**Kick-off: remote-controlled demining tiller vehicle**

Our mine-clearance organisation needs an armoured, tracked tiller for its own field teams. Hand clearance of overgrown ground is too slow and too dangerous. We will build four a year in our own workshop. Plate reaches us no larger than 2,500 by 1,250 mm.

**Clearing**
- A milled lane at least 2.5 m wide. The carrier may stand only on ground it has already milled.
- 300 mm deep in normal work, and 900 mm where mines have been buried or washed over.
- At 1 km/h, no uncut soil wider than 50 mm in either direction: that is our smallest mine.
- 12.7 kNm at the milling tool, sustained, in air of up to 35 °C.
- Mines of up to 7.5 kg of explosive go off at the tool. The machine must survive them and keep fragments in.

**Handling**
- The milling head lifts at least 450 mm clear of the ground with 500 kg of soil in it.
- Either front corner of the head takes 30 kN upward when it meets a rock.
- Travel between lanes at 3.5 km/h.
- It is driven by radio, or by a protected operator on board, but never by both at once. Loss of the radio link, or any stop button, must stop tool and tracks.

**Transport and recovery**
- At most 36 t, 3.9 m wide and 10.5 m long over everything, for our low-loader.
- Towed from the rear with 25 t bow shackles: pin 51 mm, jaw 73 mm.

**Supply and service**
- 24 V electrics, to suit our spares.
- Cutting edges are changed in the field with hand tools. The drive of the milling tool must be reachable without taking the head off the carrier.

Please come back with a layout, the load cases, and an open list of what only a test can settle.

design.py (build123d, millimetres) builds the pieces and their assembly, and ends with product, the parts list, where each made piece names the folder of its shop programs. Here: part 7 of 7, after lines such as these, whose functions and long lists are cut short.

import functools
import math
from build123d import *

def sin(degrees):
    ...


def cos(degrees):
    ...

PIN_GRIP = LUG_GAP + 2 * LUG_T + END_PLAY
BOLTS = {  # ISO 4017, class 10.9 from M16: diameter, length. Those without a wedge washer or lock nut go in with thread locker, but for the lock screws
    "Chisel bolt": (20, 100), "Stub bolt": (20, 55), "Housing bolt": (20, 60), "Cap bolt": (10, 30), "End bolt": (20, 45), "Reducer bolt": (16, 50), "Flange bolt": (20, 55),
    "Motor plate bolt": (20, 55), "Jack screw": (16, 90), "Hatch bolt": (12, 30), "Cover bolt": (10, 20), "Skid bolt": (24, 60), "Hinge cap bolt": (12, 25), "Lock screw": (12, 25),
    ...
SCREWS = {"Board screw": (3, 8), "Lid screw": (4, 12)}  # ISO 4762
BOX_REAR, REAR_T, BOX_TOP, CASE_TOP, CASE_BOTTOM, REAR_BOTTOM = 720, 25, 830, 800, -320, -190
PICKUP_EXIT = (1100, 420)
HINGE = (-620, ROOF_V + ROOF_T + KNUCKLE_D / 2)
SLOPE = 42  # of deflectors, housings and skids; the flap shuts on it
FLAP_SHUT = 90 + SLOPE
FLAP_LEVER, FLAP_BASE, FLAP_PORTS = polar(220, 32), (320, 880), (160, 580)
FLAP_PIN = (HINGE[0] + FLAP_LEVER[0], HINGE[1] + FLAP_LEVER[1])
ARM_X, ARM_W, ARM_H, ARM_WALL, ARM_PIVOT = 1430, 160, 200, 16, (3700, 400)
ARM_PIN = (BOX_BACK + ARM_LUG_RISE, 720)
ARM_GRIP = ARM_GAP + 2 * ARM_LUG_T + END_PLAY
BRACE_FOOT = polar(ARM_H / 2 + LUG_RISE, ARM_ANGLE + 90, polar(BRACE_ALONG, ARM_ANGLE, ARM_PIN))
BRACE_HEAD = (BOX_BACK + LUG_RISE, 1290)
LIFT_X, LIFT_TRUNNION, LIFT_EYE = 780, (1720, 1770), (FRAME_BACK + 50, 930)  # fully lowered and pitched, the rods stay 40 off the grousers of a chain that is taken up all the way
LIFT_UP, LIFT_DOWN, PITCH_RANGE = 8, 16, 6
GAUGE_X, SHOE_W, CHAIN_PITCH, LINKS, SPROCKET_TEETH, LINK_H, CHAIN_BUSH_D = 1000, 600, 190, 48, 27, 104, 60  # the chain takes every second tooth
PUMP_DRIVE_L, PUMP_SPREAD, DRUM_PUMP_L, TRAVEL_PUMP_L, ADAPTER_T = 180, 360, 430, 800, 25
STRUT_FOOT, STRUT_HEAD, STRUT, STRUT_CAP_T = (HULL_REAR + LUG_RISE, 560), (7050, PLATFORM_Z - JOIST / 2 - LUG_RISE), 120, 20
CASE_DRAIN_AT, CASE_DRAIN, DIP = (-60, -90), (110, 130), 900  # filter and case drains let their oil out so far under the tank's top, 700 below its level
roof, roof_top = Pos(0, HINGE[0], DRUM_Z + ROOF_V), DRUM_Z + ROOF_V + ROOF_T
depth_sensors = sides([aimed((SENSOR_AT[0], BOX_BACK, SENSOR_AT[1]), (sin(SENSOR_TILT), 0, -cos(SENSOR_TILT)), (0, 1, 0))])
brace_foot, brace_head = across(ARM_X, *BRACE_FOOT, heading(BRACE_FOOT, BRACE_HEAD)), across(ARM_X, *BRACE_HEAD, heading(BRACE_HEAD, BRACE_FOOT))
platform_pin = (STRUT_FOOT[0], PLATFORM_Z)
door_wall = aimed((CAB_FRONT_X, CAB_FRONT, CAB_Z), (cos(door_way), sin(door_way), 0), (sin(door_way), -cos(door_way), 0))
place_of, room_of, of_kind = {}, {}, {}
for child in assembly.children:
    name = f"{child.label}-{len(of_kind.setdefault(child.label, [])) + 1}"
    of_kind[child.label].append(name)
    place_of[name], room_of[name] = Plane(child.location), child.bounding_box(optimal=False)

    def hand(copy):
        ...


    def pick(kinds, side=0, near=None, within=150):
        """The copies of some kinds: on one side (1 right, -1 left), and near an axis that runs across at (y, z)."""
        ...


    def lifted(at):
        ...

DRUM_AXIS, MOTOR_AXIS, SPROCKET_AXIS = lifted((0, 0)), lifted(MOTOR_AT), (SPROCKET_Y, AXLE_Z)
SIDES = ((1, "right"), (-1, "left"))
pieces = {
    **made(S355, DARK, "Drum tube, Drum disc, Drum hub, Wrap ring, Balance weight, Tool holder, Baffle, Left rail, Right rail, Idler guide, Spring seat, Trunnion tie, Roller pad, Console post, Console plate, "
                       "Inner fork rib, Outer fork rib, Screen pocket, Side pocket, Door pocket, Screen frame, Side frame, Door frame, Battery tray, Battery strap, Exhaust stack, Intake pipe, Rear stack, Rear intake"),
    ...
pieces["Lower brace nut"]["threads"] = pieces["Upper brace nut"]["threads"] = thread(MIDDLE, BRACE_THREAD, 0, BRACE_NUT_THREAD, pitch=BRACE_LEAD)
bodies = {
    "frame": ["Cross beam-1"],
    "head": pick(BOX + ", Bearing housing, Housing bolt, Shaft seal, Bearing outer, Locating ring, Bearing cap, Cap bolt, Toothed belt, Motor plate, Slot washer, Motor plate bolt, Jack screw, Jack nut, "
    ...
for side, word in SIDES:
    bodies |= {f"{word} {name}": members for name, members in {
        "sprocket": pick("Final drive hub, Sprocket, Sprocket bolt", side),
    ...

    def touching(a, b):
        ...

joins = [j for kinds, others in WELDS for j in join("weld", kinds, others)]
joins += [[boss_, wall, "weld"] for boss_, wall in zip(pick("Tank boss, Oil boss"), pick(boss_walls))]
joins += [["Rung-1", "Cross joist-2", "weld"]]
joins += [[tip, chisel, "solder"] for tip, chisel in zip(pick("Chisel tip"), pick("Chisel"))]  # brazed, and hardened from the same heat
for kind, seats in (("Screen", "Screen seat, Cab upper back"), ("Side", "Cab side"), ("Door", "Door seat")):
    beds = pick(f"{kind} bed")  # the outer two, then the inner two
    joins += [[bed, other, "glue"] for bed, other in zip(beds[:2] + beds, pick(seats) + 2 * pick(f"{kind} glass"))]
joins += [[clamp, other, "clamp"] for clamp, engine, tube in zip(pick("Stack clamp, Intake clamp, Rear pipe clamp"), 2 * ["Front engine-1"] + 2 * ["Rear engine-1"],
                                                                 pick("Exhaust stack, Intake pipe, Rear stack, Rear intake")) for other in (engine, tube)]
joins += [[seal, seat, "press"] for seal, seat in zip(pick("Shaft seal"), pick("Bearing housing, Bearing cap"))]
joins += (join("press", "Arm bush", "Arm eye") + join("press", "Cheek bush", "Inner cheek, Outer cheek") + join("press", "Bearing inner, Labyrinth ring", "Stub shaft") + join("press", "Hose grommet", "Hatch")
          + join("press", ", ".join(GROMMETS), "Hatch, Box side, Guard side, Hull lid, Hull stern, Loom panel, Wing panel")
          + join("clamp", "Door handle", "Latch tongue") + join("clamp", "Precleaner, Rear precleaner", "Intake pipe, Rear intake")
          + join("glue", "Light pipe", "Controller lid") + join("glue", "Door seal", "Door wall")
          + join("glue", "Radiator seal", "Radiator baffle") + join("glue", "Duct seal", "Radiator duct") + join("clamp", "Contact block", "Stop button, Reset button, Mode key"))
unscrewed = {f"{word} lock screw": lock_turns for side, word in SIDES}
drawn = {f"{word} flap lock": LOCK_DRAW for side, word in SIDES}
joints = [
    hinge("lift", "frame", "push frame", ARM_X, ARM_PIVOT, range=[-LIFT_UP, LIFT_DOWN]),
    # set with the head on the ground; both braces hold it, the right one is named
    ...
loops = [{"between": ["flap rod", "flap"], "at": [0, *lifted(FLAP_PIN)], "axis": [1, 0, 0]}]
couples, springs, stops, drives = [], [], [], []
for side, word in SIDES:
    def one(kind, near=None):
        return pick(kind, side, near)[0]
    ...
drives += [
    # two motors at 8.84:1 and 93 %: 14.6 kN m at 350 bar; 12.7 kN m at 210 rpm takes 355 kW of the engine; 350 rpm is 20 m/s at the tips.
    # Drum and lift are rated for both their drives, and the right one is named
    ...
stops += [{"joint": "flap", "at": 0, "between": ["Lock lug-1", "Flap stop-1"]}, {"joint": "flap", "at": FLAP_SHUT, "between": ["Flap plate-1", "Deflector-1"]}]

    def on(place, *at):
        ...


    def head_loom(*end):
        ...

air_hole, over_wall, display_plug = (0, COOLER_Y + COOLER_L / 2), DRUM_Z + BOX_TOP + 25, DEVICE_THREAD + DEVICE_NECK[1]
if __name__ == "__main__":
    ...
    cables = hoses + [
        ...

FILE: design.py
        *(head_loom((*PICKUP_EXIT, roof_top + 40), (PICKUP_EXIT[0], BOX_REAR - 40, roof_top + 40), (PICKUP_EXIT[0], BOX_REAR - 40, over_wall), (PICKUP_EXIT[0], plug.Y, over_wall),
                    (plug.X, plug.Y, over_wall), plug, on(sensor, -40, 0, 45)) for sensor in depth_sensors for plug in [on(sensor, -120, 0, 45)]),
    ]

    # ---- Order of assembly. Ways are given for the right side, and mirrored on the left.
    OUT, IN, UP, DOWN, FRONT, BACK = (Vector(way) for way in ((1, 0, 0), (-1, 0, 0), (0, 0, 1), (0, 0, -1), (0, -1, 0), (0, 1, 0)))
    DOWN_SLOPE, OFF_SLOPE = Vector(0, -cos(SLOPE), -sin(SLOPE)), Vector(0, -sin(SLOPE), cos(SLOPE))
    DOOR_OUT = Plane(door_wall).z_dir

    def step(members, moves, side=1):
        moves = [[round(c, 3) for c in (side * m.X, m.Y, m.Z)] for m in moves]
        travel = math.hypot(*moves[0])
        return {"put": members, **({"path": moves} if len(moves) > 1 else {"from": [round(c / travel, 6) for c in moves[0]], "travel": round(travel)})}

    def put(members, *moves):
        """One copy a step."""
        return [step([c], moves, hand(c)) for c in (pick(members) if isinstance(members, str) else members)]

    def unit(kinds, *moves, side=0, near=None):
        """The parts of a bought unit together."""
        return [step(list(parts), moves, hand(parts[0])) for parts in zip(*(pick(kind, side, near) for kind in kinds.split(", ")))]

    def own(members, axis, travel, *further):
        """Along each copy's own x, y or z; those that come the same way share a step."""
        ways = {}
        for c in pick(members) if isinstance(members, str) else members:
            ways.setdefault(tuple(round(v, 5) + 0 for v in getattr(place_of[c], axis + "_dir")), []).append(c)
        return [step(same, [Vector(way) * travel, *further]) for way, same in ways.items()]

    def drive_in(members, *further, extra=5):
        members = pick(members) if isinstance(members, str) else members
        return own(members, "z", {**BOLTS, **SCREWS}.get(members[0].rpartition("-")[0], (0, 60))[1] + extra, *further)

    def group(name, steps, *moves, side=1):
        return [{"group": name, "steps": steps}, step([f"@{name}"], moves, side)]

    def per_side(steps):
        return [s for side, word in SIDES for s in steps(side, word)]

    def pinned(at, side=0, *further):
        return own(pick("Pin", side, at), "z", -PIN_GRIP - 5, *further) + own(pick("Pin washer", side, at), "z", 30, *further) + drive_in(pick("Pin bolt", side, at), *further)

    def locked(at, side):
        return own(pick("Wedge washer", side, at), "z", 30) + drive_in(pick("End bolt", side, at))

    def capped(at, side=0):
        return own(pick("End washer", side, at), "z", 60) + locked(at, side)

    def glaze(kind):
        frames = pick(f"{kind} frame")
        bolts = [c for c in pick("Window bolt") if any(touching(c, f) and place_of[c].z_dir.dot(place_of[f].z_dir) > 0.99 for f in frames)]
        beds = pick(f"{kind} bed")
        return own(beds[:2], "z", 60) + own(f"{kind} glass", "z", 60) + own(beds[2:], "z", 60) + own(frames, "z", 30) + drive_in(bolts)

    mounts, mount_bolts = pick("Rubber mount"), pick("Mount bolt")  # front engine, then rear engine
    inner_rails, outer_rails = ["Left rail-1", "Right rail-2"], ["Right rail-1", "Left rail-2"]
    hull = [
        {"put": ["Cross beam-1"]}, *put(["Front hull side-1", "Front hull side-2"], OUT * 400), *put("Rear hull side", BACK * 400), *put(["Cross beam-2"], OUT * 1700),
        *put("Drive plate", OUT * 100), *put("Hull nose", FRONT * 400), *put("Hull stern", BACK * 100), *put("Belly ledge", DOWN * 100), *put("Drive bulkhead", UP * 900),
        *put("Radiator shelf, Engine bracket, Deck beam, Hull lid", UP * 500), *put("Guard side, Grille post, Radiator baffle, Guard top, Hood post", UP * 1100), *put("Yoke tube", OUT * 1500), *put("Inner cheek, Yoke plug", OUT * 250),
        *put(pick("Lug", near=platform_pin) + pick("Lug", near=STRUT_FOOT), BACK * 100),
        *put(inner_rails + outer_rails, OUT * 100), *put("Inner fork rib", DOWN * 200), *put("Outer fork rib", OUT * 100),
        *put("Spring seat, Idler guide, Trunnion tie, Spring tunnel, Saddle, Fork bridge, Roller pad", UP * 400), *put("Trunnion pad, Running board", OUT * 100),
        *own(pick("Loom grommet, Lid grommet") + ["Suction grommet-1"], "z", 40),
    ]
    undercarriage = [
        *unit("Final drive case, Final drive hub, Final drive sun", OUT * 700), *drive_in("Final drive bolt", DOWN * 500, extra=80), *put("Sprocket", OUT * 300), *drive_in("Sprocket bolt"),
        *unit("Motor case, Motor shaft", IN * 150, DOWN * 400, near=SPROCKET_AXIS), *drive_in(pick("Flange bolt", near=SPROCKET_AXIS), DOWN * 500, extra=280),
        *per_side(lambda side, word: group(f"{word} idler", unit("Idler carrier, Idler wheel", UP * 100, side=side)
                                           + unit("Track adjuster, Recoil spring, Recoil plate, Recoil nut", BACK * 100, side=side) + drive_in(pick("Adjuster bolt", side)), FRONT * 2100)),
        *drive_in("Recoil bolt", DOWN * 500), *unit("Roller shaft, Roller shell", DOWN * 200), *drive_in("Roller bolt"),
        *unit("Top roller bracket, Top roller shell", OUT * 500), *drive_in("Top roller bolt", FRONT * 3000, extra=180), *put("Sprocket guard, Trunnion", OUT * 100), *drive_in("Guard bolt"), *drive_in("Trunnion bolt"),
        {"put": pick("Track chain"), "in_place": "wound"},  # laid round the wheels open, and closed with its master pin
    ]
    front_drive = [
        *put("Valve block", IN * 200, DOWN * 500), *drive_in("Valve bolt", DOWN * 500, extra=230), *put("Front radiator", FRONT * 500), *drive_in("Front radiator bolt", BACK * 200, DOWN * 600),
        {"put": ["Radiator seal-1"], "in_place": "wound"},  # from the roll, into the gap
        *put("Grille", FRONT * 200), *drive_in("Grille bolt"),
        *own(mounts[:4], "z", 500), *drive_in("Bracket bolt"), *put("Front engine", UP * 1400), *drive_in(mount_bolts[:4]),
        *put("Travel pump", BACK * 30, DOWN * 1000), *drive_in(pick("Bell bolt")[:6], UP * 800, extra=TRAVEL_PUMP_L), *put("Engine panel", OUT * 50),
        *put("Stack clamp, Intake clamp, Exhaust stack, Intake pipe", UP * 200), *put("Hood", UP * 550), *put("Precleaner", UP * 60), *drive_in("Panel bolt"), *drive_in("Work lamp, Horn"),
    ]
    cab_shell = [
        *put("Cab front", UP * 100), *put("Screen seat", BACK * 100), *put("Door wall", DOOR_OUT * 100), *put("Cab side", OUT * 100), *put("Cab lower back, Cab upper back", BACK * 300),
        *put("Cab sill", DOWN * 100), *put("Cab shoulder, Crown side, Crown back, Air baffle, Cab roof", UP * 300), *put("Grab rail", OUT * 100), *own("Screen pocket, Side pocket", "z", 60),
        *per_side(lambda side, word: group(f"{word} door", put(pick("Door", side), UP * 100) + put(pick("Door seat, Door pocket", side), DOOR_OUT * -100) + put(pick("Door catch", side), DOOR_OUT * 100), DOOR_OUT * 200, side=side)),
        *unit("Hinge post, Hinge socket", DOOR_OUT * 100), *unit("Latch body, Latch tongue", DOOR_OUT * -150, DOWN * 600), *put("Door handle", DOOR_OUT * 100),
        {"put": pick("Door seal"), "in_place": "wound"},  # laid from the roll round the opening, with the door open, after all welding
        *glaze("Screen"), *glaze("Side"), *glaze("Door"),
        *unit("Cooler hood, Cooler condenser", UP * 100), *drive_in("Cooler bolt"), *drive_in("Aerial"),
    ]
    cab = [
        *put("Cab floor, Console post, Console plate", UP * 100), *own("Loom gland", "z", 40), *own("Gland nut", "z", 20), *drive_in("Cab bolt"),
        *group("controller", put("Controller box, Controller board", UP * 60) + drive_in("Board screw") + drive_in("Controller socket") + put("Controller lid, Light pipe", UP * 40) + drive_in("Lid screw"), UP * 100),
        *drive_in("Box bolt"), *put("Safety unit, Receiver, Joystick", UP * 100), *drive_in(pick("Device bolt")[:-2]),
        *own(["Stop button-1", "Reset button-1", "Display-1", "Mode key-1"], "z", 40), *own(pick("Panel nut")[:-1], "z", 30), *own(pick("Contact block")[:-1], "z", 20),
        *put("Seat", UP * 100), *drive_in("Seat bolt"),
        *group("cab shell", cab_shell, UP * 1200), *drive_in("Sill bolt"),
    ]

    platform = [*put(["Cross joist-1"], UP * 100), *put("Long joist", BACK * 100), *put(["Cross joist-2"], BACK * 100), *put(pick("Strut eye", near=platform_pin), FRONT * 100),
                *put(pick("Lug", near=STRUT_HEAD) + ["Step-1"], DOWN * 100), *put(["Rung-1"], BACK * 100), *put("Left deck, Middle deck, Right deck, Battery tray", UP * 100)]
    enclosure = [
        *put("Loom panel, Wing panel", FRONT * 100), *put("Service frame, Side band", OUT * 100), *put("Switch panel", BACK * 100), *put("Vent panel", BACK * 100), *put("Hem", DOWN * 100),
        *put("Roof panel, Cooler panel, Stack panel", UP * 100), *put("Roof bow, Duct side, Radiator duct", DOWN * 1700), *put(pick("Rung")[1:] + ["Switch plate-1"], BACK * 100),
        *put("Oil cooler", DOWN * 1700), *drive_in("Oil cooler bolt"), *drive_in("Rear camera, Reversing alarm"),
        *put("Fuse box", FRONT * 100, DOWN * 900), *drive_in(pick("Device bolt")[-2:]), *own(["Stop button-2", "Isolator-1"], "z", 100), *drive_in("Isolator bolt"),
        *own(pick("Panel nut")[-1:], "z", 30), *own(pick("Contact block")[-1:], "z", 20),
        *own(pick("Panel grommet, Wing grommet") + ["Suction grommet-2"], "z", 40),
    ]

    def tank(side, word):
        steps = [*put(pick("Tank lower, Oil tank lower", side), UP * 100), *put(pick("Open tank end, Cover ring", side), OUT * 100), *put(pick("Tank baffle, Tank upper, Oil tank upper", side), UP * 1200),
                 *put(pick("Tank end", side), IN * 100), *own(pick("Tank foot", side), "z", -100), *own(pick("Tank boss, Oil boss, Filter ring, Filler neck", side), "z", 100),
                 *put(pick("Filler cap", side), UP * 50), *put(pick("Tank cover", side), OUT * 50), *drive_in(pick("Tank cover bolt", side)),
                 *drive_in([c for c in pick("Level sensor, Hose adapter, Ball valve, Suction valve", side) if c != front_valve])]
        filtered = [*put("Return filter, Drain header", UP * (DIP + 150)), *drive_in("Filter bolt")] if side > 0 else []
        return group(f"{word} tank", steps + filtered, UP * 300)

    front_valve = pick("Suction valve")[-1]  # it goes in through the enclosure's wall
    rear_unit = [
        *group("platform", platform, BACK * 300), *pinned(platform_pin),
        *per_side(lambda side, word: group(f"{word} strut", put(pick("Strut tube, Strut cap", side) + pick("Strut eye", side)[1:], OUT * 200), BACK * 100 + DOWN * 400)),
        *pinned(STRUT_FOOT, 0, UP * 200, BACK * 150), *pinned(STRUT_HEAD),
        *per_side(tank),
        *drive_in("Tank bolt"), *own(mounts[4:8], "z", 100), *drive_in("Deck mount bolt"),
        *group("power pack", put("Rear engine", UP * 100) + put("Pump drive", OUT * 100) + drive_in(pick("Bell bolt")[6:]) + put("Drum pump", OUT * 100) + drive_in(pick("Flange bolt")[-8:]), UP * 1400),
        *drive_in(mount_bolts[4:8]), *put("Rear radiator, Battery, Battery spacer, Battery strap", UP * 1400), *drive_in("Rear radiator bolt"), *drive_in("Battery bolt"),
        *put("Rear pipe clamp, Rear stack, Rear intake", UP * 600), *group("enclosure", enclosure, UP * 2000), *drive_in("Hem bolt"),
        {"put": ["Duct seal-1"], "in_place": "wound"},  # from the roll, into the gap
        *own([front_valve], "z", 70, UP * 300), *own("Service panel, Tank panel", "z", 50), *put("Roof lid, Rear precleaner", UP * 100), *drive_in("Service bolt"),
    ]
    drum = [
        *put("Drum tube", UP * 100), *per_side(lambda side, word: group(f"{word} disc", put(pick("Drum hub, Drum disc, Wrap ring", side), OUT * 100), OUT * 200, side=side)), *own("Tool holder", "y", 300),
        *(s for chisel, tip in zip(pick("Chisel"), pick("Chisel tip")) for s in group(f"tipped {chisel}", own([chisel], "y", 50) + own([tip], "y", 50), place_of[chisel].y_dir * 150)),
        *own("Chisel washer", "z", 20), *drive_in("Chisel bolt"), *put("Balance weight", OUT * 100),
    ]
    box = [
        *put("Middle roof", UP * 100), *put("Outer roof", OUT * 100), *put("Rear wall", BACK * 100), *put("Baffle", (DOWN + FRONT) * 500), *put("Box side", OUT * 100),
        *put("Lock ear, Flap stop, Flap bracket, Middle knuckle, Roof knuckle", UP * 200), *put("Frame shelf, Lift web, Lower web, Upper web, Lower back, Upper back, Lower side back, Upper side back, Arm lug", BACK * 400),
        *put(pick("Lug", near=BRACE_HEAD), BACK * 100), *put("Nose plate", DOWN_SLOPE * 200), *put("Deflector gusset, Deflector", IN * 300),
        *put("Upper rim, Lower rim, Jack block, Pickup bracket, Case wall, Side patch, Lock guide", OUT * 300),
    ]
    flap = [*put("Flap plate", FRONT * 100), *put("Hinge strap, Flap lip", FRONT * 100), *put("Flap rib, Flap rail, Lower gusset, Upper gusset, Lock lug, Flap lug", BACK * 400), *put("Flap knuckle", DOWN * 100),
            *own(pick("Grease nipple", near=lifted(HINGE)), "z", 30)]

    def drum_end(side, word):
        seals, rings, drum_keys, motor_keys = (pick(kind, side) for kind in ("Shaft seal", "Locating ring", "Drum key", "Motor key"))
        return [
            *put(pick("Stub shaft", side), OUT * 400), *drive_in(pick("Stub bolt", side)), *put(pick("Labyrinth ring", side), OUT * 400),
            *group(f"{word} housing", put(pick("Bearing housing", side), OUT * 100) + put(seals[:1], IN * 50) + drive_in(pick("Grease fitting", side)), OUT * 300, side=side),
            *drive_in(pick("Housing bolt", side)), *drive_in(pick("Remote nipple", side)),
            *put(rings[:1], OUT * 300), *unit("Bearing outer, Bearing inner", OUT * 300, side=side), *put(rings[1:] + pick("Pulley spacer", side), OUT * 300),
            *group(f"{word} cap", put(pick("Bearing cap", side), OUT * 100) + put(seals[1:], OUT * 50), OUT * 300, side=side), *drive_in(pick("Cap bolt", side)),
            *put(drum_keys[:1], BACK * 30, OUT * 200), *put(drum_keys[1:], FRONT * 30, OUT * 200), *put(pick("Drum pulley, Pulley retainer", side), OUT * 200), *locked(DRUM_AXIS, side),
            *group(f"{word} drum drive", unit("Reducer case, Reducer output, Reducer sun", OUT * 100, side=side) + put(pick("Motor plate", side), OUT * 200) + drive_in(pick("Reducer bolt", side))
                   + unit("Motor case, Motor shaft", IN * 150, side=side, near=MOTOR_AXIS) + drive_in(pick("Flange bolt", side, MOTOR_AXIS))
                   + put(motor_keys[:1], UP * 30) + put(motor_keys[1:], DOWN * 30) + put(pick("Motor pulley", side), OUT * 150) + capped(MOTOR_AXIS, side), OUT * 800, side=side),
            *own(pick("Slot washer", side), "z", 200), *drive_in(pick("Motor plate bolt", side)),
            {"put": pick("Toothed belt", side), "in_place": "wound"},  # slack, over the small pulley's flange and then sideways onto the large one
            *own(pick("Jack nut", side), "z", 30), *drive_in(pick("Jack screw", side)),
            *group(f"{word} skid", put(pick("Right skid, Left skid", side), UP * 100) + put(pick("Skid flange, Skid web", side), OFF_SLOPE * -300), DOWN_SLOPE * 200),
        ]

    def flag_pin(side, word):
        return group(f"{word} hinge pin", put(pick("Hinge pin, Hinge cap", side), OUT * 100), OUT * 1700, side=side)

    head = [
        *box, *group("drum", drum, DOWN * 1000), *per_side(drum_end), *drive_in("Skid bolt"), *drive_in("Speed pickup"), *own(["Lead grommet-2", "Blind grommet-2"], "z", 30),
        *drive_in("Cover peg"), *per_side(lambda side, word: group(f"{word} belt cover", put(pick("Belt cover, Cover handle", side), OUT * 50), OUT * 60, side=side)), *drive_in("Cover bolt"),
        *put("Depth sensor", BACK * 100), *drive_in("Sensor bolt"),
        *put("Hatch", UP * 50), *drive_in("Hatch bolt"), *own(pick("Hose grommet") + ["Lead grommet-1", "Blind grommet-1"], "z", 50),
        *group("flap", flap, UP * 600), *per_side(flag_pin), *drive_in("Hinge cap bolt"), *put("Lock pin", OUT * 250), *drive_in("Lock screw"),
        *unit("Flap barrel, Flap rod", UP * 140, BACK * 80, UP * 700), *pinned(lifted(FLAP_BASE)), *pinned(lifted(FLAP_PIN), 0, BACK * 150, UP * 800),
    ]

    def push_arm(side, word):
        sleeve = put(pick("Brace tube, Lower brace nut, Upper brace nut", side), OUT * 100)
        brace = [*sleeve, *group(f"{word} rod end", put(pick("Lower rod end", side), OUT * 100) + own(pick("Lock nut", side), "z", 120), Plane(brace_foot).x_dir * -100), *own(pick("Upper rod end", side), "x", -100)]
        steps = [*put(pick("Arm tube, Arm cap, Arm eye", side), OUT * 250), *unit("Ball eye, Eye ball", OUT * 250, side=side), *put(pick("Cross tube, Cross flange", side), IN * 100),
                 *put(pick("Lug", side, BRACE_FOOT), UP * 100), *put(pick("Arm bush", side), OUT * 100),
                 *own(pick("Grease nipple", side)[:2], "z", 200),
                 *group(f"{word} brace", brace, UP * 200), *pinned(BRACE_FOOT, side)]
        bushes = pick("Cheek bush", side)
        return [*put(bushes[:1], OUT * 300), *unit("Lift barrel, Lift rod", OUT * 900, side=side), *group(f"{word} cheek", put(pick("Outer cheek", side) + bushes[1:], OUT * 100), OUT * 100, side=side),
                *drive_in(pick("Cheek bolt", side)), *group(f"{word} arm", steps, OUT * 120, DOWN * 100, OUT * 1600, side=side)]

    order = [
        *hull, *undercarriage, *front_drive, *put("Hose clamp, Hose guard", UP * 100), *drive_in("Clamp bolt"),
        *put("Cab mount", UP * 150), *group("cab", cab, UP * 1200), *put("Rebound cushion, Snubber washer, Cab nut", DOWN * 100, FRONT * 140 + IN * 100, DOWN * 800),
        *rear_unit, *put("Belly guard", DOWN * 100), *drive_in("Belly bolt"),
        *per_side(push_arm), *capped(ARM_PIVOT), *put("Cross shim", DOWN * 350), *drive_in("Frame bolt"), *own("Frame nut", "z", 40), *per_side(lambda side, word: own(pick("Grease nipple", side)[2:4], "z", 20)),
        *group("head", head, FRONT * 600), *put("Arm shim", DOWN * 300), *own("Arm pin", "z", -ARM_GRIP - 5), *capped(ARM_PIN), *pinned(BRACE_HEAD), *pinned(LIFT_EYE),
    ]

    travel = 1300
    sprocket_turn = travel * 720 / (SPROCKET_TEETH * CHAIN_PITCH)
    product = {
        "name": "Armoured tracked demining tiller",
        "yearly": 4,
        "pieces": pieces,
        "bodies": bodies,
        "joins": joins,
        "joints": joints,
        "stops": stops,
        "loops": loops,
        "couples": couples,
        "springs": springs,
        "drives": drives,
        "rolls": {"along": [0, -1, 0], "wheels": []},
        "tools": [{"on": "Drum tube-1", "at": [0, *DRUM_AXIS], "payload_kg": 500}],  # soil that drum and box carry; the head itself is drawn
        "digs": pick("Drum tube, Drum disc, Balance weight, Tool holder, Chisel, Chisel tip, Chisel washer, Chisel bolt, Right skid, Left skid, Skid web, Skid flange, Lower rim, Case wall, Belt cover, Cover bolt, Box side"),
        "cables": cables,
        "order": order,
        "show": [
            {"move": unscrewed, "seconds": 0.3},
            {"move": drawn, "seconds": 0.3},
            {"move": {"lift": -LIFT_UP, "flap": FLAP_SHUT - 20}, "seconds": 1.3},
            {"move": {"lift": -1, "drum": -720}, "seconds": 1},
            {"move": {"lift": 5, "drum": -1260, "roll": travel / 4, "right track": sprocket_turn / 4, "left track": sprocket_turn / 4}, "seconds": 1, "steady": True},
            {"move": {"drum": -2340, "roll": travel, "right track": sprocket_turn, "left track": sprocket_turn}, "seconds": 2, "steady": True},
            {"move": {"lift": 0, "flap": 0, "drum": -2880}, "seconds": 1.1},
        ],
        "spec": {
            "grams": 32_400_000,
            "volts": 24,
            "loads": [{"on": "Right skid-1", "newtons": 30000, "way": [0, 0, 1]}, {"joint": "drum", "newton_metres": 12700}],
        },
    }
